Hand-over after the visit to the toy importer

The customer wants a gesture-controlled astronaut toy robot with an infrared remote, for children of six and up. It goes on the shelf beside plain remote-controlled cars, and must offer more character for about the same money. They will take 200,000 a year.

What it must do:
- Seem to walk, with moving legs, and never fall over while it drives on smooth indoor floors. Top speed at least 0.15 m/s. It also turns, talks, sings and shows lit eyes.
- Follow a hand moved in front of its chest.
- Hold a pose set by hand: head turned 40° each way, arms swung right round at the shoulder, elbows bent 70°, either knee raised 45°.
- Play for 1 hour on a charge and recharge within 3 hours.

Limits:
- At most 300 mm high with its arms down, to suit the shelf.
- At most 600 g with the remote and its cells, for postage.
- Charging is by the customer's stock 5 V lead, with a 3.5 x 1.35 mm plug.
- The remote takes two AA cells and has one key for each of the customer's twenty commands.
- Children will hold the body and push a foot. It must survive 60 N forward or backward at the sole, and 25 N sideways.
- European toy safety rules apply (EN 71-1, EN 62115). No battery may be reached without a tool, and the screw of the remote's battery door must stay with the door under a 20 N pull.
- A repair shop must be able to exchange the robot's battery with a screwdriver.

Price: factory cost of robot and remote, unboxed, at most 9 US dollars.

Our side: we are a plastic toy factory with hand assembly lines. Moulds that open straight are cheap for us, and every side slide has to earn its place. The line wants one screw thread throughout.

# The design

**Walking without lifting a foot**

The price and the walking pull against each other. A robot that really steps must shift its weight and lift each foot, which usually takes several geared motors a leg. With about 100 mm from hip to ankle and a swing of 10° either way, a step is about 35 mm, so 0.15 m/s would also mean more than four steps a second. A wheeled base under stiff legs is cheap, but nothing walks. I choose wheels in each boot and legs that swing passively. Driving the feet in turn makes the robot shuffle; driving both makes it glide. That takes two motors; hips, knees and ankles follow the feet, and the other joints are set by hand.

I put the hip axis 134 mm up, the knee at 86 and the ankle at 32. The helmet's centre is 109.5 above the hip and its radius 24.5, so the robot stands 268 mm high.

Each thigh swings 10° either way. If the leg were one stiff piece, the boot would tilt with it, and with axles 51.5 mm apart one would rise 51.5 × sin 10° = 9 mm. A free knee would fold. So thigh and link form a four-bar that keeps the shin nearly upright. The link is 43 mm long and runs 11 mm behind hip and knee.

Two free hips would let the body sway forward and back over its feet. A rocker in the pelvis joins the two hip cranks, so one leg can only go back as the other comes forward.

**One knee up**

A rigid rocker would forbid a raised knee. Each thigh therefore sits on its crank through a friction clutch: an O-ring pressed by a keyed disc, with lugs that end the lift at 52°. Shin and foot weigh about 85 g. Near full lift the link also folds the shin back, so their weight acts at about 90 mm and not just at the knee's 42. That asks 0.085 × 9.81 × 90 = 75 mN m, plus a little for the thigh. I expect about 125 mN m from the ring, to be tested.

Neck, shoulders, elbows, wrists and ankles use the same idea: plain pegs trapped between shell halves, with O-rings for friction.

**A child's push on the foot**

A 60 N push at the sole acts 86 mm below the knee. At the rear stop the link's lever about the knee is 9.8 mm, so it carries 60 × 86 / 9.8 = 530 N. Its upper pins overhang the pelvis by 12.5 mm. The bar there is 5.2 x 7.4 mm with rounded corners, which gives 530 × 12.5 / 43.5 = 150 MPa. That is too much for a moulded plastic bar, so the carrier is die-cast zinc, which yields near 220 MPa. The push squeezes the link: its 4 x 5 mm bar sees 530 / 20 = 27 MPa and should buckle only at about 830 N, which suits glass-filled nylon.

Sideways, 25 N at 134 mm is 3,350 N mm at the hip. A solid 8 mm acetal spindle would see 67 MPa, about its yield. I run a 5 mm steel pin, 60 long, through both cranks into the thighs. Even alone it sees 3,350 / 12.3 = 273 MPa.

**The drive in the boot**

The robot should weigh about 390 g, which is 1.9 N a boot. With that weight over the hips, the driven axle carries 35.5 / 51.5 of it, or 1.3 N. At a friction of 0.6 the tyres slip at 1.3 × 0.6 × 10 mm = 8 mN m.

A small 130 motor gives 0.7 mN m at its rated load. Two compound gears and an axle gear make 20:1. That yields about 10 mN m, little more than the tyres can use, and runs at 0.5 m/s, too fast to pass for walking. A third compound gear makes 2.8³ × 2.6 = 57:1. With 0.9 a mesh that is 26 mN m at 175 rpm, or 0.18 m/s on 20 mm tyres. The tyres slip before the motor stalls.

The three compound gears share one shape. Acetal and nylon alternate through the train, so no gear runs on its own material. Both feet use the same gearbox.

Ribs in the boot halves stand on the gearbox, and the sole clamps it from below, so the weight goes to the axles and not into the skin. The sole clears the floor by 1.6 mm, enough for smooth floors but not for rugs.

**Shells and moulds**

At 200,000 a year the skins are injection-moulded ABS, mostly with 1.6 mm walls. Head, torso, pelvis and arms split front from rear, so that the speaker grille, chest ports and visor dish open along the pull. Legs split inner from outer, because their pivots run sideways.

Forearms, soles, gearboxes, cranks and hubs fit both sides and need one mould design per piece. Upper arms, fists and legs need mirrored ones. The sole's screw holes run across the boots' pull, and the shoulder hub has a cored peg; those earn their side cores. All screws are 2.3 mm tapping screws, in four lengths.

**Senses, power and wires**

Three ports in the chest hold two infrared emitters and, between them, one 38 kHz receiver. A black holder keeps direct light from it. The same receiver hears the remote, which saves a part.

A 3.7 V, 600 mAh pouch cell feeds an average draw estimated at 0.55 A: 0.6 / 0.55 = 1.09 h. The driver limits each motor to 0.74 A, so the worst draw is about 1.8 A through a 2 A plug. The charger takes 0.3 A.

Motor leads run up through shin, thigh and hip, with slack at the knee. The eyes' pair goes down the hollow neck. Leads from the back are about 110 mm long, so it can stand aside while they are plugged in. Plugs differ by kind, but the two motor plugs are alike.

The remote has a silicone key mat over a printed board, which costs less than twenty switches. Its door hooks in at one end, and a nylon washer keeps its screw.

**Building and opening it**

Gearboxes close first, then boots, soles and shins. The pelvis front lies in a nest and takes rocker, cranks and carrier; the thighs close over cranks and knees, and the pelvis rear closes over the leads. Head, arms and pelvis are laid in the torso front, and the back goes on with four screws. The same four open it for service; two more free the cell's tray, and the cell unplugs.

**Check against the brief**

- Height: met, 268 mm of 300.
- Mass: met by estimate, 500 g of 600 with remote and cells.
- Speed: met gliding, 0.18 m/s at rated load against 0.15. Shuffling moves one foot at a time and is about half as fast.
- Not falling: to be tested. Standing, the axles lie 16 mm behind and 35.5 mm ahead of the hips. At a friction of 0.6 a sudden start lifts the toes if the weight lies over 16 / 0.6 = 27 mm up, as it does, so the software must ramp every start, stop and reversal. With a knee raised it tips unless held; the customer must say whether a hand may steady that pose or a stand is wanted.
- Hand sensing, turning, sound and eyes: provided; range and loudness to be tested.
- Poses: met in range from an upright stance, with head 45°, elbow 80°, knee 52° and, while the elbow is straight, no stop at the shoulder. From its rear stop a thigh rises only to 42°, short of the 45°. Wider lug slots alone would bring the link to its dead centre from the front stop, so its pivots must move too, unless the customer lets the feet be set level first; that is still to be asked. Holding is to be tested.
- Play: not shown. The 1.09 h rests on an estimated draw and the margin is thin. The average draw is to be tested; above 0.6 A the cell must grow. Charging: 2 h at full current, and the final taper is to be tested.
- Charging plug, AA cells and twenty keys: met, with a 3.5 x 1.35 mm socket, a two-cell bay and 20 keys.
- 60 N at the foot: missed. Standing, the carrier holds a backward push, but the clutch lugs press the ABS thigh at about 50 MPa, above its yield. The waist joint carries 8.9 N m and is to be tested. A forward push turns the clutch and swings the thigh up. With a knee fully raised a backward push is worse: the link's lever shrinks to 4.2 mm, and the carrier would see over 400 MPa. Before release, lugs, the hip stops that back them, link and carrier must be resized for 60 N at full lift, where the link also passes its 830 N. That takes room in the thighs and pelvis and adds mass. The model doesn't have this change yet: it still shows the lugs, hip stops, link and carrier at their present sizes.
- 25 N sideways: the hip pin holds its 273 MPa if it is drawn free-cutting steel, which yields near 400 MPa, so the order must name that steel; the shells are to be tested.
- Battery access and exchange: met, all behind screws. The 20 N pull and the rest of the toy standards are to be tested.
- One thread: met, 2.3 mm throughout.
- Cost: not costed; parts and assembly must be priced against the 9 dollars before release. Two motors, hand-set joints, shared moulds and the single receiver serve it.

I accept some looseness: play in the leg pivots should let the body lean about 2°. There is no brake or encoder, so moves are timed and gear drag holds the resting foot. Swapped motor plugs make it steer the wrong way, which the final test must catch. For the toolmaker, some shut-offs in boots, inner thighs, pelvis, upper arms and forearm front are still 1° or less and must be opened toward the 3.5° used elsewhere before the moulds are cut, and the visor's gate must be cut flush.

design.py (build123d, millimetres) builds the pieces and their assembly, and ends with product, the parts list, where each made piece names the folder of its shop programs. Its other words: bodies: what moves as one, the first standing still; joins: how the copies of a body hold; joints: a tree, each at 0 in the pose drawn; stops: copies that meet at the end of a range; loops: pins that close a linkage; couples: gears, screws, belts and cables; rolls: how it runs on the floor; cables: drawn only; order: each copy with the way it comes from, and how far; show: about six seconds of the product at work; along: threaded on before the wire is fixed; beside: lies by the product; yearly: how many are made in a year; spec: the ratings, loads, sizes and flows of such a product; drives: what moves each axis. Part 1 of 3:

FILE: design.py
"""Gesture-controlled astronaut toy robot with its infrared remote."""

import math
from dataclasses import dataclass, field
from functools import cache

from build123d import *


# Rows of a sculpted body: station, from and to in the parting plane, from and to along the pull,
# fullness of the two corners (0.55 is an ellipse, 1 nearly square), and where the crown lies.
FRONT, REAR = -1, 1
INNER, OUTER = -1, 1
RIGHT, LEFT = -1, 1

# Moulding
WALL = 1.6
SKIN_DRAFT = 1.5
DRAFT = 0.7
SHUT_OFF = 3.5  # draft of the openings at which core and cavity shut on each other
COVE, ROOT = WALL / 2, 0.5  # radii of the inside corners between walls, and at the roots of tall ribs
GATE_FLAT = 0.6  # it keeps a gate's vestige inside a round rim
SEAM = 0.04  # each half ends this short of the middle, so that the bosses close first
PLAY = 0.2
LINE_W, LINE_DEPTH, LINE_DRAFT = 0.5, 0.4, 0.5  # panel lines
REACH = 36  # bosses and ribs are drawn this long and end in the wall

# Tapping screws 2.3 and their bosses
SCREW_D, PILOT_R, CLEAR_R = 2.3, 0.9, 1.25
POST_R, WELL_R, BOSS_R, SPIGOT = 2.4, 2.4, 3.7, 1
SEAT = SPIGOT + WALL  # from the joint to the screw's head
TORSO_JOINT, SHIN_JOINT = -4, 5  # where post and well meet, so that the posts stay short
WASHER_R, WASHER_HOLE_R, WASHER_T = 4.5, 1.6, 0.8  # ISO 7093 M3

# Friction swivels of neck, shoulders and wrists
CORD, SQUEEZED = 1.5, 1.2  # O-ring, free and fitted; the neck's is greased, the others run dry
FLANGE, PEG_WALL = 2.5, 1.5
FLANGE_AT = (1.8, 3.4)
RING_PLATE = (3.6, 6.4)
RING_AT = 4.5
STOP_W = 2.6  # tip of a stop rib

# Head, about the helmet's centre
HEAD_Z, HELMET_R = 109.5, 24.5
NECK_R, NECK_DROP, NECK_PEG_R, NECK_RANGE = 11.5, 32.5, 6, (-45, 45)
VISOR_R, VISOR_RIM_Y, VISOR_RISE, VISOR_WALL = 18.7, -15.6, 9.6, 1.4
FACE_Y = -12.4  # floor of the dish behind the visor
MASK_T, MASK_POST_X, EYE_BOARD_Y = 1.2, 13.5, -7
EYE_WINDOW, EYE_BOARD = (34, 13), (33, 12, 1)
EYE_BARS, EYE_BAR, EYE_LEADS = (3, 6.2, 9.4), (1.8, 8), [(-1.5, -3.6), (1.5, -3.6)]
EAR_R, EAR_X, EAR_RISE, EAR_FLANGE = 9.6, 24.2, 2, (21.2, 22.5, 10.6)
CHIN_Y = -7  # a line runs from ear to ear under the visor
HELMET_SCREWS = [(0, 14), (0, -12)]

# Torso, from the hips' height
CHEST = [(0, 39, 83.5, -27, 22, 0.95, 0.48, 0.47), (14, 38.5, 84, -26.2, 22, 0.95, 0.48, 0.47), (26, 32, 85.5, -23, 20.5, 0.95, 0.55, 0.52),
         (35, 30, 87.3, -18, 17, 0.95, 0.65, 0.58), (42, 30, 87.6, -15.5, 15, 0.95, 0.72, 0.62), (48, 30, 84, -13.5, 13, 0.95, 0.72, 0.62)]
WAIST = [(13, -27, 27, -21.5, 19.5, 0.78, 0.78), (16.5, -30, 30, -24.3, 21.3, 0.78, 0.78), (20, -27.7, 27.7, -22.6, 19.4, 0.78, 0.78),
         (29, -27.7, 27.7, -23.2, 19.4, 0.78, 0.78), (38, -28.3, 28.3, -23.4, 19.6, 0.78, 0.78), (50, -28.3, 28.3, -22.5, 18.6, 0.78, 0.78)]
WAIST_FLOOR, FLANK_X, ARMPIT_Z, WING_TILT = 14.2, 35, 59, 20
PORT_Z, PORTS = 49, [(-10.5, 3.3), (0, 4), (10.5, 3.3)]
HOLDER, HOLDER_ROOF, NOZZLE_PLAY = (30, 11), 8.4, (0.1, 0.25)  # radial play of the middle nozzle and of the outer ones
BADGE_Z, BADGE_W, POWER_Z, POWER_R = 60, 7, 29, 5
BELT_T, BELT_W, BELT_DROP, BUCKLE_R, BUCKLE_Y, BELT_PEG = 1.7, 8.6, 5, 7, -25.7, (15, 27.5, 1.3)
BELT_LINE_X, BELT_PEG_L = 19, 2.6
TORSO_SCREWS = [(-18, 75), (18, 75), (-27.5, 42), (27.5, 42)]
BOARD_Y, BOARD_Z, BOARD = -12.6, 45, (45, 44, 1.2)  # front face, middle, sizes
BOARD_SCREWS = [(-18.5, 35), (18.5, 35), (-18.5, 62), (18.5, 62)]
PLUGS = {"right motor": (-17.5, 27), "left motor": (17.5, 27), "eyes": (-17.5, 44), "speaker": (17.5, 44), "cell": (-17.5, 53.5),
         "charge": (17.5, 53.5)}
# Each kind of lead has a plug that fits no other socket: its piece, poles and pitch, and the socket's width, length and height, and the
# height with the plug in it. The middle one of three poles stays empty
PLUG_KINDS = {"cell": ("Plug", 2, 2, (4.5, 5.9, 6, 8)),  # JST PH
              "motor": ("Motor plug", 2, 1.5, (3.5, 4.5, 4.5, 5.6)), "charge": ("Charge plug", 3, 1.5, (3.5, 6, 4.5, 5.6)),  # JST ZH
              "speaker": ("Speaker plug", 2, 1.25, (3.2, 4.25, 4.2, 5.5)), "eyes": ("Eye plug", 3, 1.25, (3.2, 5.5, 4.2, 5.5))}  # PicoBlade
SWITCH_H, SWITCH_TRAVEL, LEG_PITCH, RECEIVER_LEG_X = 5, 0.25, 2.54, -4.5
BUTTON_SEATS = {"power": -20.6, "badge": -23.6}  # y of the faces that keep their flanges in
BUTTON_PLAY = 0.35  # so that no tolerance holds a switch down
SPEAKER_AT, SPEAKER_R, SPEAKER_RIM, SPEAKER_SCREW_X = (15.5, 54), 14, 1.1, 17.2  # y and z of its face
CELL, CELL_AT = (42, 25, 6), (10, 33.5)  # 602540 pouch cell, y of its back and z
PAD, PAD_Z, PAD_FITTED = (36, 15, 1.5), 29.5, 1  # foam behind it, which lets it swell
TRAY_WALL, TRAY_PLAY, TRAY_EAR_T, TRAY_SCREWS = 1.2, 0.45, 2, [(-25.2, 35.8), (25.2, 35.8)]
SOCKET_AT, SOCKET_WELL_R = (27, 11.6, 51.6), 4.3  # middle of its mouth, and the recess for the plug's grip
LEAD_D, CELL_LEAD_D = 0.9, 1.1  # 28 and 26 AWG
SLEEVE = (1.15, 5)  # bore radius and length of the foam sleeve in the neck

# Charging socket, a 3.5 x 1.35 barrel jack as sold
DC_SOCKET_PIN = 1.3  # centre pin
DC_SOCKET_MOUTH = 3.9  # opening for the plug
DC_SOCKET_WIDE = 6.4  # body width
DC_SOCKET_HIGH = 6.5  # height of the front block
DC_SOCKET_BLOCK = 2.5  # length of the front block
DC_SOCKET_LEN = 11.5  # body length
DC_SOCKET_FRONT = 10.8  # from the origin to the front face
DC_SOCKET_AXIS = 3.6  # the plug's axis above the board
DC_SOCKET_DEEP = 8.5  # depth that the plug enters
DC_SOCKET_SLEEVE = 5  # from the origin forward to the sleeve's terminal
DC_SOCKET_SIDE = [3.3, 2.5]  # the switch's terminal: sideways, forward
DC_SOCKET_TAB = [1.6, 0.3, 3]  # terminals: width, thickness, length below the board

# Pelvis, about the hip axis
HIP_Y, LEG_X = 3, 30.5
PELVIS = [(-18.5, -9, 9, -9, 12, 0.7, 0.7), (-16.5, -14.5, 14.5, -13.5, 15.5, 0.8, 0.8), (-11, -18, 18, -18, 17.5, 0.9, 0.9),
          (0, -18.5, 18.5, -21.5, 17.5, 0.95, 0.95), (17, -18.5, 18.5, -23.5, 15.5, 0.95, 0.95)]
COLLAR = (13, 16, -13, 9)  # half widths of neck and flange, front and back
PELVIS_SCREW = (0, 10.4)
STRIDE, CLUTCH = 10, 52
LINK_TOP, LINK_FOOT, LINK_W, LINK_T = (11, -10.5), (11, -5.5), 5, 4  # from hip and knee
LINK_PIN, EYE_WALL, LEG_PLAY = (4, 16), 1.6, 0.06  # the steel pin in the shin, and the radial play of the legs' pivots
CARRIER_T, CARRIER_H, CARRIER_R, CARRIER_PIN_R, CARRIER_X = 5.2, 7.4, 1.2, 2.25, LEG_X + LINK_T / 2 + 0.3
CRANK_R, CRANK_FLANGE, LEVER, LEVER_T, LEVER_END_R = 5.7, (13, 15, 7.2), 11, 4, 3
HIP_SHAFT, SPINDLE_R = (5, 60), 4  # the steel shaft runs through both cranks into the thighs
ROCKER_T, ROCKER_PIVOT_R, PRONG_R = 4, 3.2, 2.3
LUG_R, LUG_H, LUG_ANGLE = 5.55, 5, 50  # two lugs on each crank end the knee's lift
CLUTCH_X, CLUTCH_CORD, CLUTCH_GAP = 4.5, 2, 1.5  # the face that its O-ring presses on, and the ring free and fitted
DISC_R, DISC_WEB, FLATS, FLATS_L = 6.4, 1.4, 6, 1.8  # its pressure disc is keyed on the spindle

# Legs: each link about its upper axis, x from its seam
THIGH_L, ANKLE, ANKLE_Z, ANKLE_RANGE = 48, (8, -54), 32, 10
THIGH = [(-66, -20, 11.5, -16.5, 17, 0.92, 0.85), (-48, -21.6, 13.5, -16.5, 16.5, 0.92, 0.85), (-36, -22.3, 14.5, -19.3, 16.2, 0.84, 0.8),
         (-27, -22.3, 15.3, -19.5, 15.8, 0.78, 0.78), (-15, -20.8, 15.6, -11.4, 14.6, 0.82, 0.82), (0, -15, 15, -11.2, 12.4, 0.85, 0.85),
         (6, -12.2, 13, -11, 11, 0.85, 0.85), (11, -8, 8.4, -10, 8.4, 0.8, 0.8), (13.4, -2.8, 3, -6.5, 5, 0.7, 0.7)]
THIGH_TOP = 13.1
KNEE_FACE, KNEE_ARCH, KNEE_LINE = [(-25.5, 16), (-19.6, -4, 12), (-12, -14, 4)], -1.6, (-18.5, 4.8)  # facet, arch and line, from the knee
HIP_FACE = -11.5
HUB_RIBS = (90, 150, 215)  # they carry the clutch stop's torque into the shell
LINK_GUIDE_Z = -18  # a rib that keeps the link on its pin
HIP_WINDOW = [(-1, -8.6, 0.8), (7.6, -6, 6), (9.6, 1, 6), (8.4, 7.4, 0.8), (12, 9.6), (22, 9.6), (22, -17.6), (8, -17.6, 5),
              (-1.5, -13, 1.5)]  # the carrier and the wires swing in it
KNEE_BOSS, KNEE_BOSS_R, CHEEK_R, TONGUE_X = (-18.6, 18.6), 10, 14, 10.5
PAD_OUTLINE, PAD_RISE, PAD_PEGS = [(-8.5, 8, 4.5), (8.5, 8, 4.5), (7, -26.5, 4.5), (-8, -26.5, 4.5)], 1.7, [(-3, -11), (3.5, -11)]
PAD_GROOVES = (-8, -12, -16, -20)
SHIN = [(-72, -27.5, 26.5, -24.3, 24.3, 0.92, 0.88), (-52, -27, 26, -24.5, 24.5, 0.92, 0.88), (-41, -25, 23, -23, 23, 0.88, 0.84),
        (-28, -21, 17.5, -19.8, 19.8, 0.86, 0.8), (-15, -17.4, 12.5, -17, 17, 0.9, 0.84), (0, -15.6, 11.3, -16, 16, 0.95, 0.9),
        (6, -14.3, 11, -16, 16, 0.95, 0.9), (11, -11, 9.6, -16, 16, 0.95, 0.9), (14.2, -6.2, 6.2, -16, 16, 0.95, 0.9),
        (15.8, -2, 2, -16, 16, 0.95, 0.9)]
SHIN_TOP, SHIN_SCOOP = 15.3, [(-30, -2), (-11.5, -17.2, 5), (0, -15), (14, -15.2), (30, -17)]  # the cheeks of the knee swing over the scoop
SHIN_HEEL = [(3, 2), (11.5, 0, 3), (15, -3, 3), (15, -9, 4), (10.5, -17), (3, -17)]  # it carries the link's pin
SHIN_HEM = [(-34, -52.2), (-17, -53.5, 8), (8, -70.5, 13), (22, -58.3, 6), (32, -56.5)]
SHIN_LINE = (-21, -45, 3.5)  # y of its sides, z of its foot, and its corners' radius
INSTEP_NOTCH = (12, -49.3)
SHIN_SCREWS = [(-17.5, -35), (9, -29)]  # the rear one
ANKLE_BOSS_R, ANKLE_BOSS_X, ANKLE_PEG_R, TOWER_X, ANKLE_STOP = 12, 27, 4, 21.3, (-16, 2.4)
ANKLE_GLAND = 1.9  # depth of the O-ring's seat in the boot

# Boot, sole and gearbox: y from the ankle, z from the floor
SOLE_Z, SOLE_TOP, SOLE_WALL = 1.6, 14, 1.5
BOOT_PLAN = (-62, 25, -25, 25, 0.98, 1, 0.7)
BOOT = [(12, -62.2, 25.1, -25.1, 25.1, *BOOT_PLAN[4:]), (SOLE_TOP, *BOOT_PLAN), (17.5, -61.2, 24.6, -24, 24, 0.96, 1, 0.7),
        (21, -59, 23.3, -22.1, 22.1, 0.92, 1, 0.7), (24.5, -54.5, 18.5, -19.3, 19.3, 0.86, 0.9, 0.65),
        (27.3, -46, 9, -13.5, 13.5, 0.78, 0.8, 0.55), (28.5, -36, 0, -6, 6, 0.7, 0.7, 0.5)]
BOOT_FLANK, BOOT_STEP = [(-38.5, 34), (-37.5, 25, 4), (-25, 17.5, 3), (34, 17.5), (34, 34)], 0.9  # sunk between toe cap and welt
BOOT_TONGUE, BOOT_TONGUE_X = [(-32.2, 24), (-32.2, 34, 6), (-29.5, 38), (-28, 38), (-28, 24)], 11
TOWER = [(17, -31, 14.6, -18, 18, 0.95, 1), (32, -31.5, 14.8, -18.8, 18.8, 0.95, 0.95), (39, -29.5, 12.5, -18, 18, 0.9, 0.9),
         (43.5, -22, 7, -14, 14, 0.85, 0.85)]
SOLE = [(SOLE_Z, -58.5, 24.3, -22.3, 22.3, *BOOT_PLAN[4:]), (6, -61.3, 24.8, -24.5, 24.5, *BOOT_PLAN[4:]), (SOLE_TOP, *BOOT_PLAN),
        (16, -62.15, 25.1, -25.1, 25.1, *BOOT_PLAN[4:])]
# Ribs that stand on the gearbox, so that the sole clamps it and the weight reaches the wheels: y, z and inner x
BOX_SEATS = [(-37.5, 15.2, 2), (5.2, 34.2, 2), (-19, 20.5, 15), (-9, 20.5, 15)]
SEAT_RIB = (1.1, 30)
BOOT_SCREWS = [(-52.5, 19), (-9, 39.4)]  # the upper one
SOLE_SCREWS = [(-18, -30.4), (18, -30.4), (-6.5, 20.6), (6.5, 20.6)]

# Drive of one foot
PRESS, WHEEL_PRESS = 0.03, 0.02  # interference on the shafts; their knurls are 0.2 larger across, and carry the torque
RUN = 0.15  # play of gears and axles in their holes
MODULE, PINION_Z, GEAR_Z, AXLE_GEAR_Z, SHIFT, BACKLASH = 0.5, 10, 28, 26, 0.3, 0.1
GEAR_T, AXLE_GEAR_T, PINION_T, GEAR_STEP = 2, 2.2, 2.5, 2.3
SHAFT_R, AXLE_L, AXLE_CHAMFER, GEAR_SHAFT_L = 1, 37, 0.3, 10
AXLE_END_R, AXLE_COLLAR, AXLE_HUB = 0.8, (1.4, 0.8), 3  # the knurled ends pass through gear and bearings; the gear's hub stops on a collar
DRIVE_AXLE, IDLER_AXLE, TRAIN_WAYS = (8, 10), (-43.5, 8), (118, 150, 187, 270)  # from the axle toward the motor
MOTOR_D, MOTOR_FLATS, MOTOR_L, MOTOR_X, MOTOR_TAB = 20.1, 15.1, 25, 8.5, 6.6  # 130 can, x of its face
BOX_WALL, BOX_BACK, BOX_X, BOX_BULGE, FIRST_GEAR_X = 1.2, 2.6, 12.6, 14.8, 11.2
GEARBOX = [(-55, 3.1, 2), (1.2, 3.1), (2.5, SOLE_Z), (13.5, SOLE_Z, 3), (16.6, 7, 4), (16.6, 12, 4), (11, 23.5, 4), (9.8, 34.2, 4),
           (-23, 34.2, 6), (-27.5, 15.2, 1), (-55, 15.2, 2)]
BOX_SCREWS = [(-33, 9.2), (4.8, 29.3)]
GEAR_GAP, GEAR_GAP_PLAY = (9, 10), 0.5  # the motor's wall is open where the second and third gears pass it
WHEEL_R, WHEEL_W, WHEEL_X, TYRE_R = 8, 5.5, 12.8, 10

# Arms
SHOULDER, SPLAY, SPREAD = (44, 0, 67), 22, 35  # the arm hangs so far out, and lifts sideways by so much more
SHOULDER_PEG_R, SHOULDER_SINK, TAIL_PLATE = 5, 11, (9, 10.6)  # its seat lies so far in from the arm's pivot
BLADE_W, BLADE_T, KNUCKLE_R, PIVOT_R = 9, 4, 6.2, 3
UPPER_L, FORE_L, ELBOW_RANGE, ELBOW_KINK = 36, 37, (0, 80), 11  # the forearm hangs so much nearer to plumb
UPPER_ARM = [(-45, -13.8, 13.8, -13.2, 13.2, 0.62, 0.62), (-27, -13.8, 13.8, -13.8, 13.8, 0.62, 0.62),
             (-21, -11.8, 11.8, -12.2, 12.2, 0.62, 0.62), (-12, -11.2, 11.2, -12, 12, 0.62, 0.62),
             (0, -10.4, 10.4, -11.4, 11.4, 0.58, 0.58), (4.5, -9.3, 9.3, -10.3, 10.3, 0.56, 0.56), (8, -6.6, 6.6, -7.3, 7.3, 0.56, 0.56),
             (10.3, -2.2, 2.2, -2.4, 2.4, 0.56, 0.56)]
UPPER_SCREW = (0, -21)
CUFF = [(-20, 23.5), (-1.3, -4.3, 4), (20, -3.6)]  # its edge, from the elbow
BALL_R, BALL_FLAT, TRUNNION_R, TRUNNION_X, ELBOW_FIN = 10.6, 8.6, 2.5, 11.8, 8
FIN_X, FIN_T = 2, 1.8
FOREARM = [(-39, -10.6, 10.6, -10.2, 10.2, 0.62, 0.62), (-34, -13.6, 13.6, -13, 13, 0.64, 0.64),
           (-23, -15.7, 15.7, -14.8, 14.8, 0.64, 0.64), (-13, -14.4, 14.4, -13.6, 13.6, 0.62, 0.62),
           (-8, -11.8, 11.8, -11.2, 11.2, 0.58, 0.58), (-4.5, -7.5, 7.5, -7.5, 7.5, 0.56, 0.56)]
FORE_LINE_Z = -31.5
FORE_SCREWS = [(0, -13), (0, -24)]
WRIST_PEG_R = 3
PALM = [(-21, -9.5, 10.5, -5, 5.5, 0.85, 0.85), (-17, -12.4, 12.6, -7.5, 9.5, 0.9, 0.9), (-10, -12.8, 13, -9, 11.3, 0.85, 0.85),
        (-4, -11.5, 11.8, -9.5, 10.6, 0.75, 0.75), (2, -9, 9, -8, 8.5, 0.65, 0.65)]
FINGERS, FINGER_W = [(-8.7, 24.5), (-2.9, 25.5), (2.9, 24.8), (8.7, 23.2)], 7.2  # y and length
FINGER_JOINT = 3.5  # from the knuckle
THUMB = [(-13, -14.5, -9, -9, 1.5, 0.6, 0.6), (-9, -16.2, -6, -12.2, 3.5, 0.65, 0.65), (-5, -15, -5, -11.5, 4, 0.65, 0.65),
         (-1.5, -11, -6, -7.5, 2, 0.6, 0.6)]
THUMB_TIP = [(-14.5, -12, -8, -9, 1, 0.7, 0.7), (-11.5, -14.5, -6.5, -13.6, 1, 0.85, 0.85), (-5, -16, -8.5, -14.2, 1, 0.85, 0.85),
             (-1, -15.5, -10, -12.6, 1, 0.8, 0.8), (1, -14.5, -11.5, -7, 1, 0.7, 0.7)]
HAND_PLATE = [(-18.5, -8.5, 8.5, -1, 10.2, 0.9, 0.9), (-15, -10.4, 10.4, -1, 12.6, 0.95, 0.95), (-8, -10.4, 10.4, -1, 13, 0.95, 0.95),
              (-2, -8, 8, -1, 11.4, 0.9, 0.9)]
FIST_ROOM = [(-23, -8.5, 8.7, -3, 3, 0.85, 0.85), (-19, -9.8, 10, -7.4, 7.6, 0.9, 0.9), (-10, -11.3, 11, -7.4, 9.9, 0.85, 0.85),
             (-1, -8.6, 8.4, -6.8, 8.2, 0.7, 0.7)]
GRIP_Z, GRIP_R, FIST_SCREW = -15.5, 2.5, (4, -9)

# Remote, lying on its back
REMOTE_OUTLINE = [(25, 32.3, 1.5), (28, 34, 3), (49.5, 34, 3), (57.5, 21.5, 3), (54, 9, 3), (60, -25, 3), (52, -34, 3), (30, -34, 3),
                  (25.5, -30.5, 1.5)]
FACE_OUTLINE = [(44, 26, 4), (50.5, -17.5, 2), (44.5, -24, 2)]
REMOTE_SPLIT, REMOTE_H, REMOTE_SCREWS = 14, 24, [(49.2, 22.5), (49.8, -26.4)]
DIMPLES = [(47, 29), (49.5, 25.5), (52, 22)]
KEY_BOARD, KEY_BOARD_R, KEY_BOARD_Z, KEY_PINS, KEY_RIBS_X = (93, 48, 1.2), 5, 17.6, [(-40, -20), (40, -20)], (-40, -27)
MAT_T, MAT_RIM, MAT_VENTS_Y, KEY_H, KEY_STROKE, PILL = 0.8, (1.2, 2), (-17, -9.3, -2, 5, 15), 6, 1, (3, 0.5)
WEB_W, WEB_RISE, WEB_T = 0.95, 1.5, 0.5  # the skirt on which each key stands
CLUSTER = (26, 7.6)
CLUSTER_KEYS = [[(-4, -3.6), (4, -3.6), (4, 3.6), (-4, 3.6)],
                *([(-5.3, s * 6), (5.3, s * 6), (9.5, s * 10.4), (8.6, s * 12.6), (-8.6, s * 12.6), (-9.5, s * 10.4)] for s in (-1, 1)),
                *([(s * 7, -4), (s * 11.3, -8.3), (s * 14.4, -5.6), (s * 14.4, 5.6), (s * 11.3, 8.3), (s * 7, 4)] for s in (-1, 1))]
MIDDLE_KEYS = [[(-6, 16), (6, 16), (8.5, 13), (7.5, 9.4), (-7.5, 9.4), (-8.5, 13)], [(-7.5, 7), (7.5, 7), (6.5, 2), (0, -0.8), (-6.5, 2)],
               [(-6, -6), (6, -6), (8, -11.6), (-8, -11.6)]]
ROW_KEYS, ROW_KEY = [(-22, -9.6), (22, -9.6), *((14.8 * k, -17) for k in range(-2, 3))], (12, 4.8)
AA_R, AA_L, AA_Y, AA_Z = 7.15, 50.3, (-7.5, 7.5), 9  # IEC LR6
BAY, BAY_X, TAIL_Y = (57.5, 30.4), 15, 4.2  # off the middle, so that the contacts' solder joints lie clear of the keys
DOOR, DOOR_X, DOOR_T, DOOR_SUNK, DOOR_SCREW_X, DOOR_BOSS_H = (71, 34), 12.8, 1.2, 0.55, -18.6, 3.6
HOOK, HOOK_Y, KEEPER = (2.3, 6), 8, (2, 0.85, 0.3)  # two hooks at the door's far end, and the nylon washer that keeps its screw
NAIL_NOTCH = (1, 8)  # at the door's free end, where it also clears the vestige of the gate
REMOTE_AT, REMOTE_TURN = (-125, 60, 0), -35

NECK_TURN, KNEE_LIFT, ANKLE_TURN = -41, CLUTCH, {RIGHT: 0, LEFT: -8}
SHOULDER_TURN, SPREAD_TURN = {RIGHT: 54, LEFT: -10}, {RIGHT: 12, LEFT: 32}
ELBOW_TURN, WRIST_TURN = {RIGHT: 14, LEFT: 80}, {RIGHT: 35, LEFT: -65}


# Drawing tools. "axes" names the axis of the station or pull first, then the two axes of the section.

def slope(degrees):
    return math.tan(math.radians(degrees))


def polar(radius, degrees, centre=(0, 0)):
    return centre[0] + radius * math.cos(math.radians(degrees)), centre[1] + radius * math.sin(math.radians(degrees))


def point(axes, *values):
    return Vector(*(values[axes.index(a)] for a in "xyz"))


def both_sides(corners):
    """A symmetric outline from its right half."""
    return [*corners, *((-c[0], *c[1:]) for c in reversed(corners))]


def oblong(centre, width, height, radius=0):
    return [(centre[0] + i * width / 2, centre[1] + j * height / 2, radius) for i, j in ((-1, -1), (1, -1), (1, 1), (-1, 1))]


def outline(axes, station, corners, grow=0):
    """A closed wire through corners (u, v, radius), grown all round."""
    flat = [Vector(*c[:2]) for c in corners]
    way = math.copysign(1, sum(a.cross(b).Z for a, b in zip(flat, flat[1:] + flat[:1])))
    turns = []
    for k, corner in enumerate(corners):
        into, out = (flat[k] - flat[k - 1]).normalized(), (flat[(k + 1) % len(flat)] - flat[k]).normalized()
        bend = math.atan2(into.cross(out).Z, into.dot(out))
        mitre = Vector(into.Y + out.Y, -into.X - out.X).normalized() / math.cos(bend / 2)
        tip, radius = flat[k] + mitre * grow * way, (*corner, 0)[2]
        radius = radius and max(radius + grow * way * math.copysign(1, bend), 0.2)
        run = radius * math.tan(abs(bend) / 2)
        middle = tip - mitre * math.copysign(radius * (1 - math.cos(bend / 2)), bend)
        turns.append([point(axes, station, p.X, p.Y) for p in (tip - into * run, middle, tip + out * run)])
    edges = []
    for turn, following in zip(turns, turns[1:] + turns[:1]):
        if (turn[0] - turn[2]).length > 1e-6:
            edges.append(Edge.make_three_point_arc(*turn))
        edges.append(Edge.make_line(turn[2], following[0]))
    return Wire(edges)


def slab(axes, corners, start, end, draft=DRAFT, grow=0):
    """An outline extruded from start to end; it widens by the draft on the way."""
    return Solid.make_loft([outline(axes, s, corners, grow + abs(s - start) * slope(draft)) for s in (start, end)], ruled=True)


def wedge(axes, corners, draft=-DRAFT, grow=0, reach=REACH):
    """An outline extruded to both sides of the parting plane, with draft on each."""
    return Solid.make_loft([outline(axes, s, corners, grow + abs(s) * slope(draft)) for s in (-reach, 0, reach)], ruled=True)


def layer(axes, low, high):
    """All between two heights, with draft on both faces."""
    return wedge(axes, oblong((0, (low + high) / 2), 160, high - low), reach=min(REACH, (high - low) / slope(DRAFT) / 3))


def turned(axes, centre, profile):
    """A profile of (radius, station, corner radius) revolved about an axis through centre."""
    rim = outline(axes[2] + axes[1] + axes[0], centre[1], [(centre[0] + c[0], *c[1:]) for c in profile])
    return Solid.revolve(Face(rim), 360, Axis(point(axes, 0, *centre), point(axes, 1, 0, 0)))


def pin(axes, centre, radius, start, end, draft=DRAFT):
    """A round pin of that radius at start; it widens by the draft toward end."""
    return turned(axes, centre, [(0, start), (radius, start), (radius + abs(end - start) * slope(draft), end), (0, end)])


def pin_hole(axes, centre, radius, mouth, floor, lead=0.4):
    """A hole for a pin, with a lead-in at its mouth."""
    way = math.copysign(lead, floor - mouth)
    return turned(axes, centre, [(0, mouth - way), (radius + 2 * lead, mouth - way), (radius, mouth + way), (radius, floor), (0, floor)])


def chamfered(radius, end):
    """The profile of a shaft from -end to end, with a lead-in at both."""
    return [(0, -end), (radius - 0.4, -end), (radius, 0.4 - end), (radius, end - 0.4), (radius - 0.4, end), (0, end)]


def section(axes, station, u0, u1, v0, v1, k0, k1, crown):
    """Two smooth arches that meet in the parting plane and lean away from it by the draft."""
    top, edges = u0 + (u1 - u0) * crown, []
    for high in (v0, v1):
        a, b = u0 + slope(SKIN_DRAFT) * k0 * abs(high), u1 - slope(SKIN_DRAFT) * k1 * abs(high)
        poles = [(u0, 0), (a, k0 * high), (top + k0 * (a - top), high), (top + k1 * (b - top), high), (b, k1 * high), (u1, 0)]
        edges.append(Edge.make_bspline([point(axes, station, *p) for p in poles[::1 if high > 0 else -1]], [0] * 4 + [0.5] * 2 + [1] * 4,
                                       3))
    return Wire(edges)


def even(rows, count):
    """Rows at even steps, on curves that pass through the given ones and never overshoot them."""
    steps = [math.hypot(b[0] - a[0], max(abs(v - u) for u, v in zip(a[1:5], b[1:5]))) for a, b in zip(rows, rows[1:])]
    rates = [[(v - u) / h for u, v in zip(a, b)] for a, b, h in zip(rows, rows[1:], steps)]
    slopes = [rates[0], *([2 * p * q / (p + q) if p * q > 0 else 0 for p, q in zip(a, b)] for a, b in zip(rates, rates[1:])), rates[-1]]
    out = []
    for i in range(count):
        s, k = i * sum(steps) / (count - 1), 0
        while k < len(steps) - 1 and s > steps[k]:
            s, k = s - steps[k], k + 1
        t, h = s / steps[k], steps[k]
        out.append([(1 + 2 * t) * (1 - t) ** 2 * a + t * (1 - t) ** 2 * h * p + t * t * (3 - 2 * t) * b + t * t * (t - 1) * h * q
                    for a, b, p, q in zip(rows[k], rows[k + 1], slopes[k], slopes[k + 1])])
    return out


def sculpt(axes, rows, inset=0, count=14):
    """A smooth solid through rows. With inset it is the room that a ball of that radius leaves inside; a negative one grows it."""
    rows = [(*r, 0.5)[:8] for r in rows]
    if inset:
        fine, depth, way = even(rows, 600), abs(inset), math.copysign(1, inset)
        rows = []
        for row in even([r for r in fine if fine[0][0] + depth <= r[0] <= fine[-1][0] - depth], 40):
            near = [(r, math.sqrt(depth ** 2 - (r[0] - row[0]) ** 2)) for r in fine if abs(r[0] - row[0]) < depth]
            rows.append([row[0], *(s * max(s * r[i] + d for r, d in near) for i, s in zip(range(1, 5), (way, -way, way, -way))), *row[5:]])
    return Solid.make_loft([section(axes, *r) for r in even(rows, count)])


def united(*solids):
    return solids[0].fuse(*solids[1:])


def coved(room, edges, radius=COVE):
    """The room with those edges rounded, which leaves a radius in the shell's inside corners."""
    return room.solid().fillet(radius, edges)


def rooted(room, ribs, keep):
    """The room less those ribs, with a radius on the kept edges where they meet its walls."""
    ribbed = room.cut(*ribs)
    return coved(ribbed, new_edges(room, *ribs, combined=ribbed).filter_by(keep), ROOT)


def scored(body, floor, *lines):
    """The body less its panel lines: cuts along the pull that end on a floor just under its skin."""
    return body.cut(*(line - floor for line in lines))


def depth_at(body, axes, spot, side):
    """Where a line along the pull leaves the body on that side."""
    way = point(axes, side, 0, 0)
    return side * max(p.dot(way) for p, _ in body.find_intersection_points(Axis(point(axes, 0, *spot), way)))


@dataclass
class Shell:
    """The features of a moulded shell that lies on one side of its parting plane."""
    axes: str
    side: int
    outside: Solid
    room: Solid
    parting: float = 0
    gap: float = SEAM
    ribs: list = field(default_factory=list)  # bosses and ribs that stand in the room
    notches: list = field(default_factory=list)  # cuts that open toward the parting
    windows: list = field(default_factory=list)  # cuts that open away from it
    cross_holes: list = field(default_factory=list)  # cuts across the pull

    def hollow(self):
        """The room and all that lies beyond the rim, less the ribs."""
        rim = self.parting + self.side * self.gap
        space = slab(self.axes, oblong((0, 0), 400, 400), rim, rim - self.side * 100, 0).fuse(self.room)
        return space.cut(*self.ribs) if self.ribs else space

    def post(self, spot, tip, radius=POST_R, deep=9):
        """A boss with the pilot hole of a tapping screw."""
        floor = self.side * min(self.side * depth_at(self.room, self.axes, spot, self.side) + 0.3, self.side * tip + deep + 4)
        self.ribs.append(pin(self.axes, spot, radius, tip, self.side * REACH))
        mouth, narrowest = tip - self.side * 0.5, PILOT_R + 0.04 - abs(floor - tip) * slope(0.6)
        self.notches.append(turned(self.axes, spot,
                                   [(0, mouth), (PILOT_R + 0.8, mouth), (PILOT_R + 0.04, tip + self.side * 0.3), (narrowest, floor),
                                    (0, floor)]))

    def well(self, spot, end, socket=SPIGOT, post=POST_R):
        """A boss that takes a screw's head, with a socket for the post that it closes on."""
        floor, seat = end + self.side * socket, end + self.side * (socket + WALL)
        self.ribs.append(pin(self.axes, spot, BOSS_R + post - POST_R, end, self.side * REACH))
        if socket:
            self.notches.append(pin(self.axes, spot, post + 0.1, floor, end - self.side * 0.5, 8))
        self.windows.append(turned(self.axes, spot,
                                   [(0, floor - self.side * 0.3), (CLEAR_R, floor - self.side * 0.3), (CLEAR_R, seat), (WELL_R, seat),
                                    (WELL_R + REACH * slope(DRAFT), seat + self.side * REACH), (0, seat + self.side * REACH)]))

    def screws(self, spots, heads, joint=0):
        """Wells in the half on the side of the heads, posts in the other."""
        for spot in spots:
            if self.side == heads:
                self.well(spot, joint)
            else:
                self.post(spot, joint + heads * SPIGOT)

    def plate(self, corners, frame=Location(), start=0):
        self.ribs.append(slab(self.axes, corners, start, self.side * REACH).moved(frame))

    def stops(self, frame, radius, angles, start, end):
        """Two ribs that meet the flanks of a flange's corner at the ends of its swing."""
        for angle, way in zip(angles, (-1, 1)):
            corner, foot = Vector(*polar(radius * math.sqrt(2), angle)), Vector(*polar(radius, angle + way * 45))
            tip, heel = sorted((corner + (foot - corner) * (0.1 + k / radius) for k in (0, STOP_W)), key=lambda p: abs(p.Y))
            if tip.Y * self.side > 0:
                blunt, flare = (math.copysign(k, tip.X - heel.X) for k in (0.7, REACH * slope(DRAFT)))
                rib = [(heel.X, heel.Y), (tip.X, tip.Y), (tip.X + blunt, tip.Y), (tip.X + blunt + flare, self.side * REACH),
                       (heel.X - flare, self.side * REACH)]
                self.ribs.append(slab("zxy", rib, start, end, 0).moved(frame))

    def swivel(self, frame, radius, span):
        """The seat of a swivel peg: a bearing plate, and behind its flange a plate round its friction ring."""
        self.plate([(span[0], 0), (span[1], 0), (span[1], WALL), (span[0], WALL)], frame)
        self.plate([(span[0], RING_PLATE[0]), (span[1], RING_PLATE[0]), (span[1], RING_PLATE[1]), (span[0], RING_PLATE[1])], frame)
        bore, seat, lip = radius + 0.1, radius + SQUEEZED, RING_AT + CORD / 2 + 0.15
        self.notches.append(turned("zxy", (0, 0),
                                   [(0, -0.8), (bore, -0.8), (bore, 2.6), (seat, 2.6), (seat, lip), (bore, lip + 0.1),
                                    (bore, RING_PLATE[1] + 0.8), (0, RING_PLATE[1] + 0.8)]).moved(frame))


def moulded(shell):
    with BuildPart() as piece:
        add(shell.outside)
        add(shell.hollow(), mode=Mode.SUBTRACT)
        for cuts in (shell.notches, shell.windows, shell.cross_holes):
            if cuts:
                add(cuts, mode=Mode.SUBTRACT)
    return piece.part


def stop_corner(radius, angle, start, end, draft=0):
    """The square corner on a round flange that ends its swing."""
    flanks = [polar(radius, angle - 45), polar(radius * math.sqrt(2), angle), polar(radius, angle + 45)]
    return slab("zxy", [polar(radius / 2, angle + 180), *flanks], start, end, draft)


def swivel_peg(radius, axes="yxz", stop=None, start=-1.2, end=RING_PLATE[1] + PLAY):
    """A flanged peg along z that carries a friction ring. Without a stop corner it turns all round."""
    under, over = FLANGE_AT
    flange = pin("zxy", (0, 0), radius + FLANGE - 0.05, under - 1, over + 1, 0)
    if stop is not None:
        flange = flange.fuse(stop_corner(radius + FLANGE, stop, under - 1, over + 1))
    peg = turned("zxy", (0, 0), [(0, start - 0.1), (radius, start), (radius, end - 0.4), (radius - 0.4, end), (0, end + 0.2)])
    return peg.fuse(flange & layer(axes, under, over))


def sector(axes, radius, angles, start, end, draft):
    """A slice of a round pin between two angles."""
    corners = [(0, 0), *(polar(2 * radius, angles[0] + (angles[1] - angles[0]) * k / 2) for k in range(3))]
    return slab(axes, corners, start, end, draft) & pin(axes, (0, 0), radius, start, end, draft)


def peg_bore(radius):
    return pin("zxy", (0, 0), radius - PEG_WALL, -5, RING_PLATE[1] + 1.5, 0)


def mirrored(piece):
    return mirror(piece, Plane.YZ)


# Head

NECK_SEAT = Plane((0, 0, -NECK_DROP), (-1, 0, 0), (0, 0, -1)).location


def helmet_ball(radius, neck, foot):
    """A ball on a neck, as one revolved profile."""
    throat = -math.sqrt(radius ** 2 - neck ** 2)
    with BuildPart() as ball:
        with BuildSketch(Plane.XZ):
            with BuildLine():
                ThreePointArc((0, radius), (radius, 0), (neck, throat))
                Polyline((neck, throat), (neck, foot + 0.3), (0, foot - 0.25), (0, radius))
            make_face()
        revolve(axis=Axis.Z)
    return ball.part


@cache
def helmet_skin():
    ear_rings = [turned("xyz", (0, 0), [(0, s * 17), (14.2, s * 17), (11.3, s * (EAR_X - 0.2), 1.2), (0, s * (EAR_X + 0.3))])
                 for s in (-1, 1)]
    bezel = turned("yxz", (0, 0), [(0, -7), (22.6, -7), (20.6, VISOR_RIM_Y, 1.2), (0, VISOR_RIM_Y)])
    root = math.sqrt(HELMET_R ** 2 - CHIN_Y ** 2) - LINE_DEPTH - 0.1
    chin = turned("yxz", (0, 0), [(root, CHIN_Y), (root + 3, CHIN_Y), (root + 3, CHIN_Y - 4), (root - 0.08, CHIN_Y - 4)])
    neck = 2 * math.sqrt(NECK_R ** 2 - CHIN_Y ** 2) + 1.4  # the line ends there
    chin -= slab("yxz", oblong((0, -HELMET_R), neck, 20), CHIN_Y + 1, -14, -1)
    ball = helmet_ball(HELMET_R, NECK_R, PLAY - NECK_DROP) - (chin & slab("zxy", oblong((0, 0), 60, 60), -3, -30, 0))
    outside = united(ball, bezel, *ear_rings, swivel_peg(NECK_PEG_R, stop=0).moved(NECK_SEAT))
    between_ears = wedge("yxz", oblong((0, 0), 2 * (EAR_FLANGE[0] - 1.2), 90))
    room = helmet_ball(HELMET_R - WALL, NECK_R - WALL, PLAY + WALL - NECK_DROP) & between_ears
    return outside, room - slab("yxz", oblong((0, 0), 60, 60), FACE_Y + WALL, -REACH, 0)


def helmet(side):
    half = Shell("yxz", side, *helmet_skin())
    half.screws(HELMET_SCREWS, REAR)
    half.notches.append(peg_bore(NECK_PEG_R).moved(NECK_SEAT))
    under, over, rim = EAR_FLANGE
    for s in (-1, 1):  # grooves that trap the ear discs
        groove = [(0, under - 3), (EAR_R - 1, under - 3), (EAR_R - 1, under - 0.2), (rim + 0.1, under - 0.1), (rim + 0.1, over + 0.1),
                  (EAR_R + 0.1, over + 0.15), (EAR_R + 0.1, EAR_X + 2), (0, EAR_X + 2)]
        half.notches.append(turned("xyz", (0, 0), [(r, s * x) for r, x in groove]))
    if side == FRONT:  # the dish for mask and visor, and the eye board's window
        half.windows += [pin("yxz", (0, 0), VISOR_R + 0.05, FACE_Y, -REACH, 1),
                         slab("yxz", oblong((0, 0), *EYE_WINDOW, 1), FACE_Y + WALL + 0.5, FACE_Y - 1)]
    return half


def make_helmet_front():
    return moulded(helmet(FRONT))


def make_helmet_rear():
    return moulded(helmet(REAR))


def cap(radius, rim, rise):
    """The two ends and the middle of a spherical cap's arc."""
    ball = (radius ** 2 + rise ** 2) / (2 * rise)
    return (radius, rim), polar(ball, 90 - math.degrees(math.asin(radius / ball)) / 2, (0, rim + rise - ball)), (0, rim + rise)


def make_visor():
    skirt, bore = FACE_Y - MASK_T - VISOR_RIM_Y, VISOR_R - VISOR_WALL
    with BuildPart() as visor:
        with BuildSketch(Plane.XZ):
            with BuildLine():
                ThreePointArc(*cap(VISOR_R - 0.05, skirt, VISOR_RISE))
                Line((0, skirt + VISOR_RISE), (0, skirt + VISOR_RISE - VISOR_WALL))
                ThreePointArc(*cap(bore - 0.5, skirt, VISOR_RISE - VISOR_WALL))
                Polyline((bore - 0.5, skirt), (bore, 0), (VISOR_R, 0), (VISOR_R - 0.05, skirt))
            make_face()
        revolve(axis=Axis.Z)
    return visor.part


def eye_spots():
    return [(s * x, 0) for s in (-1, 1) for x in EYE_BARS]


def make_eye_mask():
    top = EYE_BOARD_Y - FACE_Y + MASK_T
    with BuildPart() as mask:
        with BuildSketch():
            Circle(VISOR_R - 0.1)
            with Locations((VISOR_R - 0.1, 0)):  # a flat for the gate, under the visor's skirt
                Rectangle(2 * GATE_FLAT, VISOR_R, mode=Mode.SUBTRACT)
            with Locations(*eye_spots()):
                SlotOverall(EYE_BAR[1], EYE_BAR[0], rotation=90, mode=Mode.SUBTRACT)
        extrude(amount=MASK_T)
        for x in (-MASK_POST_X, MASK_POST_X):  # posts for the eye board
            add(pin("zxy", (x, 0), POST_R - 0.2, top, MASK_T / 2))
            add(pin("zxy", (x, 0), PILOT_R, top + 1, 0.9, 0), mode=Mode.SUBTRACT)
    return mask.part


def make_ear():
    under, over, rim = EAR_FLANGE
    flange, edge = over - under, EAR_X - under
    with BuildPart() as ear:
        with BuildSketch(Plane.XZ):
            with BuildLine():
                ThreePointArc(*cap(EAR_R - 0.05, edge, EAR_RISE))
                Line((0, edge + EAR_RISE), (0, edge + EAR_RISE - WALL))
                ThreePointArc(*cap(EAR_R - WALL, edge - 1.2, EAR_RISE + 1.2 - WALL))
                Polyline((EAR_R - WALL, edge - 1.2), (EAR_R - WALL + 0.1, 0), (rim, 0), (rim, flange), (EAR_R, flange),
                         (EAR_R - 0.05, edge))
            make_face()
        revolve(axis=Axis.Z)
        with Locations((rim, 0, 0)):  # a flat on the flange for the gate
            Box(2 * GATE_FLAT, rim, 3 * flange, mode=Mode.SUBTRACT)
    return ear.part


# Torso

SHOULDER_AXIS = Vector(math.cos(math.radians(WING_TILT)), 0, -math.sin(math.radians(WING_TILT)))
SHOULDER_SEAT = Plane(Vector(SHOULDER) - SHOULDER_AXIS * SHOULDER_SINK, (-SHOULDER_AXIS.Z, 0, SHOULDER_AXIS.X), -SHOULDER_AXIS).location
HALF_TURN = Rot(0, 0, 180)


@cache
def waist(inset=0):
    return sculpt("zxy", WAIST, inset, 18)


def chest(inset=0):
    return sculpt("xzy", [(-r[0], *r[1:]) for r in CHEST[:0:-1]] + CHEST, inset, 17)


def wing(z, out=0):
    return FLANK_X + out + (z - ARMPIT_Z) * slope(WING_TILT), z


@cache
def torso_skin():
    flanks = wedge("yxz", both_sides([(FLANK_X - 1.5, 20), (FLANK_X, 36, 20), (FLANK_X, ARMPIT_Z), (*wing(86), 2.5),
                                      (wing(86)[0] - 9, 92)]))
    return (chest() & flanks).fuse(waist() & layer("yxz", WAIST_FLOOR, 60))


def torso_room(side):
    """It runs out through the sleeves under both wings."""
    flank, floor, sill = FLANK_X - WALL, WAIST_FLOOR + WALL, ARMPIT_Z + 0.6
    flanks = wedge("yxz", both_sides([(flank - 1.5, 20), (flank, 36, 20), (flank, 90)]))
    upper = chest(WALL) & flanks.fuse(wedge("yxz", both_sides([wing(sill, WALL), wing(95, WALL)]), -SHUT_OFF))
    on_flanks = upper.edges().filter_by(lambda e: abs(abs(e.center().X) - flank) < 0.6 and abs(e.center().Y) > 1)
    corners = on_flanks.filter_by(lambda e: abs((e @ 0).Z - (e @ 1).Z) > 1.5)
    lower = waist(WALL) & slab("yxz", oblong((0, floor + 30), 160, 60), 0, side * REACH, -DRAFT)
    return coved(upper, corners).fuse(coved(lower, lower.faces().sort_by(Axis.Z)[0].edges().sort_by(SortBy.LENGTH)[-1:]))


def torso(side):
    half = Shell("yxz", side, torso_skin(), torso_room(side))
    half.screws(TORSO_SCREWS, REAR, TORSO_JOINT)
    neck = Pos(0, 0, HEAD_Z) * NECK_SEAT
    half.swivel(neck, NECK_PEG_R, (-12, 12))
    half.stops(neck, NECK_PEG_R + FLANGE, NECK_RANGE, WALL - 0.5, RING_PLATE[0] + 0.5)
    half.notches.append(pin("zxy", (0, 0), NECK_R + 0.4, HEAD_Z - NECK_DROP + 0.4, HEAD_Z, 0))
    shoulder = Shell("yxz", side, None, None)
    shoulder.swivel(SHOULDER_SEAT, SHOULDER_PEG_R, (-13, 24))
    near, far = TAIL_PLATE
    shoulder.plate([(-7, near), (24, near), (24, far), (-7, far)], SHOULDER_SEAT)
    shoulder.notches.append(pin("zxy", (0, 0), SHOULDER_PEG_R + 0.1, near - 0.8, far + 0.6, 0).moved(SHOULDER_SEAT))
    shoulder.plate(oblong((FLANK_X - 4.2, ARMPIT_Z - 0.55), 6.4, 1.3))  # sill of the armpit
    half.ribs += shoulder.ribs + [r.mirror(Plane.YZ) for r in shoulder.ribs]
    half.notches += shoulder.notches + [n.mirror(Plane.YZ) for n in shoulder.notches]
    opening = HIP_Y + (COLLAR[2] - PLAY if side == FRONT else COLLAR[3] + PLAY)
    # For the pelvis' collar
    half.notches.append(slab("yxz", oblong((0, WAIST_FLOOR + 1), 2 * (COLLAR[0] + 0.1), 5), opening, -side * 1, SHUT_OFF))
    x, z, radius = BELT_PEG
    inside = depth_at(waist(), "yxz", (x, z), side) - side * (BELT_PEG_L + 0.3)
    half.windows += [pin("yxz", (s * x, z), radius + 0.07, inside, side * 26, 0.5) for s in (-1, 1)]
    return half


def port_rim(x):
    return depth_at(torso_skin(), "yxz", (x, PORT_Z), FRONT) - 0.8

def torso_front():
    half = torso(FRONT)
    half.outside = half.outside.fuse(*(turned("yxz", (x, PORT_Z), [(0, -21), (r + 1.5, -21), (r + 1.2, port_rim(x), 0.5), (0, port_rim(x))])
                                       for x, r in PORTS),
                                     slab("yxz", oblong((0, BADGE_Z), BADGE_W, BADGE_W, 1.2), CHEST[0][3] - 0.5, -24, 25, 0.9))
    for spot in BOARD_SCREWS:
        half.post(spot, BOARD_Y)
    half.windows += [pin("yxz", (x, PORT_Z), r + 0.05, -23.5, -30, 1) for x, r in PORTS]
    half.windows += [pin("yxz", (0, POWER_Z), POWER_R + PLAY, -20, -26),
                     slab("yxz", oblong((0, BADGE_Z), BADGE_W, BADGE_W, 1.2), -23, -30, grow=PLAY)]
    half.ribs += [pin("yxz", (0, POWER_Z), POWER_R + 1.8, BUTTON_SEATS["power"], -REACH),
                  slab("yxz", oblong((0, BADGE_Z), BADGE_W, BADGE_W, 1.2), BUTTON_SEATS["badge"], -REACH, grow=1.6)]
    x, y, z = SOCKET_AT
    backing = slab("yxz", oblong((x + 3.5, z), 10, 1.1), 1, -REACH)  # it backs the charging socket against the plug
    half.room = rooted(half.room, [backing], lambda e: e.center().Y < 0)
    return half


def torso_rear():
    # Grille, speaker seat, the cell's posts and ribs and the socket's pocket
    half = torso(REAR)
    face, z = SPEAKER_AT
    half.ribs.append(turned("yxz", (0, z),
                            [(SPEAKER_R - 1.6, face), (SPEAKER_R + 0.2, face), (SPEAKER_R + 0.25, face - 0.9),
                             (SPEAKER_R + 1.2, face - 0.9), (SPEAKER_R + 1.5, 26), (SPEAKER_R - 1.9, 26)]))
    for s in (-1, 1):
        half.post((s * SPEAKER_SCREW_X, z), face - SPEAKER_RIM)
    tip = CELL_AT[0] - CELL[2] + TRAY_EAR_T - TRAY_WALL
    for spot, well in zip(TRAY_SCREWS, TORSO_SCREWS[2:]):  # a web ties each post to the well beside it
        half.post(spot, tip)
        half.plate(oblong(tuple(Vector(spot) * 0.6 + Vector(well) * 0.4), 3.6, 2.6), start=tip)
        half.notches.append(pin("yxz", spot, POST_R + 0.3, tip, -1))
    for k in range(-3, 4):
        half.plate(oblong((5.5 * k, PAD_Z), 1.1, PAD[1]), start=CELL_AT[0] + PAD_FITTED)
    grille = [(0, z), *(polar(4.4, 60 * k, (0, z)) for k in range(6)), *(polar(8.8, 30 * k, (0, z)) for k in range(12))]
    half.windows += [pin("yxz", spot, 1, face + 1, 25, SHUT_OFF) for spot in grille]
    x, y, z = SOCKET_AT
    body = oblong((x + DC_SOCKET_HIGH / 2 - DC_SOCKET_AXIS, z), DC_SOCKET_HIGH, DC_SOCKET_WIDE)
    for tie in (oblong((x + 0.5, z), 2.4, 13.4), oblong((x + 5, z), 6, 3)):
        half.plate(tie, start=y + 0.1)
    half.ribs += [slab("yxz", body, y - 4.5, REACH, grow=1.2), pin("yxz", (x, z), SOCKET_WELL_R + 1.2, y - 0.2, REACH)]
    half.notches.append(slab("yxz", body, y, y - 5, grow=0.1))
    half.windows.append(turned("yxz", (x, z),
                               [(0, y - 0.3), (2.1, y - 0.3), (2.1, y + 1), (SOCKET_WELL_R, y + 1), (SOCKET_WELL_R + 0.3, 26), (0, 26)]))
    return half


def make_torso_front():
    return moulded(torso_front())


def make_torso_rear():
    return moulded(torso_rear())


def belt(side):
    """A band that arches up to the buckle."""
    edge = lambda z: [(-32, z - BELT_DROP), (-22, z - BELT_DROP + 0.6, 30), (0, z + 1.4, 40), (22, z - BELT_DROP + 0.6, 30),
                      (32, z - BELT_DROP)]
    band = wedge("yxz", edge(POWER_Z - BELT_W / 2 + 0.6) + edge(POWER_Z + BELT_W / 2)[::-1])
    strap = waist(-BELT_T) & band
    if side == FRONT:
        strap = scored(strap, waist(LINE_DEPTH - BELT_T),
                       *(slab("yxz", oblong((s * BELT_LINE_X, POWER_Z), LINE_W, 24), -15, -28, LINE_DRAFT) for s in (-1, 1)))
        strap = strap.fuse(turned("yxz", (0, POWER_Z), [(0, -15), (BUCKLE_R + 0.3, -15), (BUCKLE_R, BUCKLE_Y, 0.8), (0, BUCKLE_Y)]))
    half = Shell("yxz", side, strap.fuse(*belt_pegs(side)), waist(-0.1), ribs=belt_pegs(side))
    if side == FRONT:
        half.windows.append(pin("yxz", (0, POWER_Z), POWER_R + PLAY, -21, -28))
    return half


def belt_pegs(side):
    x, z, radius = BELT_PEG
    skin = depth_at(waist(), "yxz", (x, z), side)
    return [pin("yxz", (s * x, z), radius, skin - side * BELT_PEG_L, skin + side * 0.8, 0) for s in (-1, 1)]


def make_belt_front():
    return moulded(belt(FRONT))


def make_belt_rear():
    return moulded(belt(REAR))


def make_power_button():
    flange = BUTTON_SEATS["power"] + BUTTON_PLAY
    height, stem = flange - BUCKLE_Y + 0.7, BOARD_Y - SWITCH_H - flange
    with BuildPart() as key:
        add(turned("zxy", (0, 0), [(0, height), (POWER_R - 0.1, height, 0.8), (POWER_R, 0), (POWER_R + 1.2, 0), (POWER_R + 1.2, -1),
                                   (POWER_R - 1.2, -1), (POWER_R - 1.3, height - 1.4), (1.3, height - 1.4), (1.2, -stem), (0, -stem)]))
    return key.part


def make_badge():
    """A cap on a flange, with a stem that lies on its switch."""
    corners = oblong((0, 0), BADGE_W, BADGE_W, 1.4)
    flange = BUTTON_SEATS["badge"] + BUTTON_PLAY
    height, stem = flange - CHEST[0][3] + 0.8, BOARD_Y - SWITCH_H - flange
    with BuildPart() as key:
        add(slab("zxy", corners, 0, -1, 0, grow=1))
        add(slab("zxy", corners, -0.5, height, -1))
        fillet(key.edges().group_by(Axis.Z)[-1], 0.7)
        add(slab("zxy", corners, height - 1.4, -1.5, 1, grow=-1.15), mode=Mode.SUBTRACT)
        add(pin("zxy", (0, 0), 1.1, -stem, height - 1))
    return key.part


def make_sensor_holder():
    """Three black cells keep the emitters' light from the receiver. It stands on the board; the middle nozzle locates it in its port."""
    tips, roof = [BOARD_Y - port_rim(x) - 0.4 for x, _ in PORTS], HOLDER_ROOF
    with BuildPart() as holder:
        add(slab("zxy", oblong((0, 0), *HOLDER, 2), 0, roof, -1))
        for (x, radius), tip in zip(PORTS, tips):
            add(pin("zxy", (x, 0), radius + 0.05 - NOZZLE_PLAY[x != 0], tip, roof - 0.5, 1))
            add(slab("zxy", oblong((x, 0), 6.4 if x else 11.6, 8.2, 1), roof - 1.3, -0.5, 1), mode=Mode.SUBTRACT)
            add(pin("zxy", (x, 0), radius - 1.15, roof - 2, tip + 0.5), mode=Mode.SUBTRACT)
    return holder.part


def make_cell_tray():
    """It shuts the pouch cell in against the foam on the back's ribs."""
    pocket = oblong((0, 0), *CELL[:2], 0.6)
    with BuildPart() as tray:
        add(slab("zxy", pocket, -TRAY_WALL, CELL[2], grow=TRAY_PLAY + TRAY_WALL - 0.1))
        ear_x, ear_y = TRAY_SCREWS[1][0], CELL_AT[1] - TRAY_SCREWS[1][1]
        with BuildSketch(Plane.XY.offset(-TRAY_WALL)), Locations((0, ear_y)):
            SlotCenterToCenter(2 * ear_x, 2 * POST_R)
            with GridLocations(2 * ear_x, 0, 2, 1):
                Circle(CLEAR_R, mode=Mode.SUBTRACT)
        extrude(amount=TRAY_EAR_T)
        room = slab("zxy", pocket, 0, CELL[2] + 1, grow=TRAY_PLAY)
        add(coved(room, room.edges().group_by(Axis.Z)[0], TRAY_WALL / 2), mode=Mode.SUBTRACT)
        add(slab("zxy", oblong((PLUGS["cell"][0], -CELL[1] / 2), 4, 6), 1.5, CELL[2] + 1, 3), mode=Mode.SUBTRACT)  # for its leads
    return tray.part


# Pelvis and hips

@cache
def pelvis_skin():
    neck, flange, front, back = COLLAR
    deck, under = WAIST_FLOOR - 0.05, WAIST_FLOOR + WALL + 0.3
    tee = both_sides([(neck, deck - 1), (neck, under), (flange, under), (flange, under + WALL)])
    collar = wedge("yxz", tee) & slab("yxz", oblong((0, 0), 60, 60), front, back, 0)
    shaft = wedge("yxz", oblong((0, deck), 2 * (neck - WALL), 12)) & slab("yxz", oblong((0, 0), 60, 60), front + WALL, back - WALL, 0)
    floor = PELVIS[0][0] + 0.2
    outside = (sculpt("zxy", PELVIS) & layer("yxz", floor, deck)).fuse(collar)
    return outside, (sculpt("zxy", PELVIS, WALL) & layer("yxz", floor + WALL, deck - WALL)).fuse(shaft)


def pelvis(side):
    half = Shell("yxz", side, *pelvis_skin())
    half.screws([PELVIS_SCREW], REAR)
    y, z = LINK_TOP
    inside, outside, radius = CRANK_FLANGE
    for s in (-1, 1):  # bearings of the cranks
        half.plate(oblong((s * (outside + PLAY + 2.5), 0), 5, 2 * radius))
        half.notches.append(pin("xyz", (0, 0), CRANK_R + LEG_PLAY, s * outside, s * 21, 0))
    if side == REAR:
        half.well((0, z), y + CARRIER_T / 2, 0)
        for s in (-1, 1):
            half.stops(Plane((0, 0, 0), (0, 0, -s), (s, 0, 0)).location, radius, (90 - STRIDE, 90 + STRIDE), inside - LEVER_T, outside + 1)
            back, room = y + CARRIER_T / 2 + 0.12, CARRIER_H / 2 + 0.03
            half.plate(oblong((s * 14, z - room - 0.6), 8, 1.5), start=y - CARRIER_T / 2)  # a ledge under the carrier
            # For carrier and wires
            slot = [(-1, z - room - 0.14), (back, z - room, CARRIER_R), (back, z + room, CARRIER_R), (-1, z + room + 0.14)]
            half.notches.append(slab("xyz", slot, s * 9.5, s * 21, 0))
    else:
        half.post((0, z), y - CARRIER_T / 2 + SPIGOT)
        half.post((0, 0), ROCKER_T / 2 + PLAY - LEVER, ROCKER_PIVOT_R)
        for size in ((1.1, 40), (11, 1.1)):  # the rocker lies on these ribs, which brace its post
            half.plate(oblong((0, 0), *size), start=-LEVER - ROCKER_T / 2 - 0.1)
    return half


def make_pelvis_front():
    return moulded(pelvis(FRONT))


def make_pelvis_rear():
    return moulded(pelvis(REAR))


def make_hip_carrier():
    """Its ends are the upper pins of the leg links."""
    shoulder, wall, face = LEG_X - LINK_T / 2 - 0.3, LEG_X + HIP_FACE, CARRIER_T / 2
    stations = [(-shoulder, CARRIER_T), (-wall, CARRIER_H), (wall, CARRIER_H), (shoulder, CARRIER_T)]
    with BuildPart() as carrier:
        add(Solid.make_loft([outline("xyz", x, oblong((0, 0), CARRIER_T, high, CARRIER_R)) for x, high in stations], ruled=True))
        add(turned("xyz", (0, 0), chamfered(CARRIER_PIN_R, CARRIER_X)))
        # It sits on the pelvis' post, whose screw passes through it
        add([pin("yxz", (0, 0), POST_R + 0.05, SPIGOT - face, -face - 0.1, 5), pin("yxz", (0, 0), CLEAR_R, -face, face + 0.1, 2.5)],
            mode=Mode.SUBTRACT)
    return carrier.part
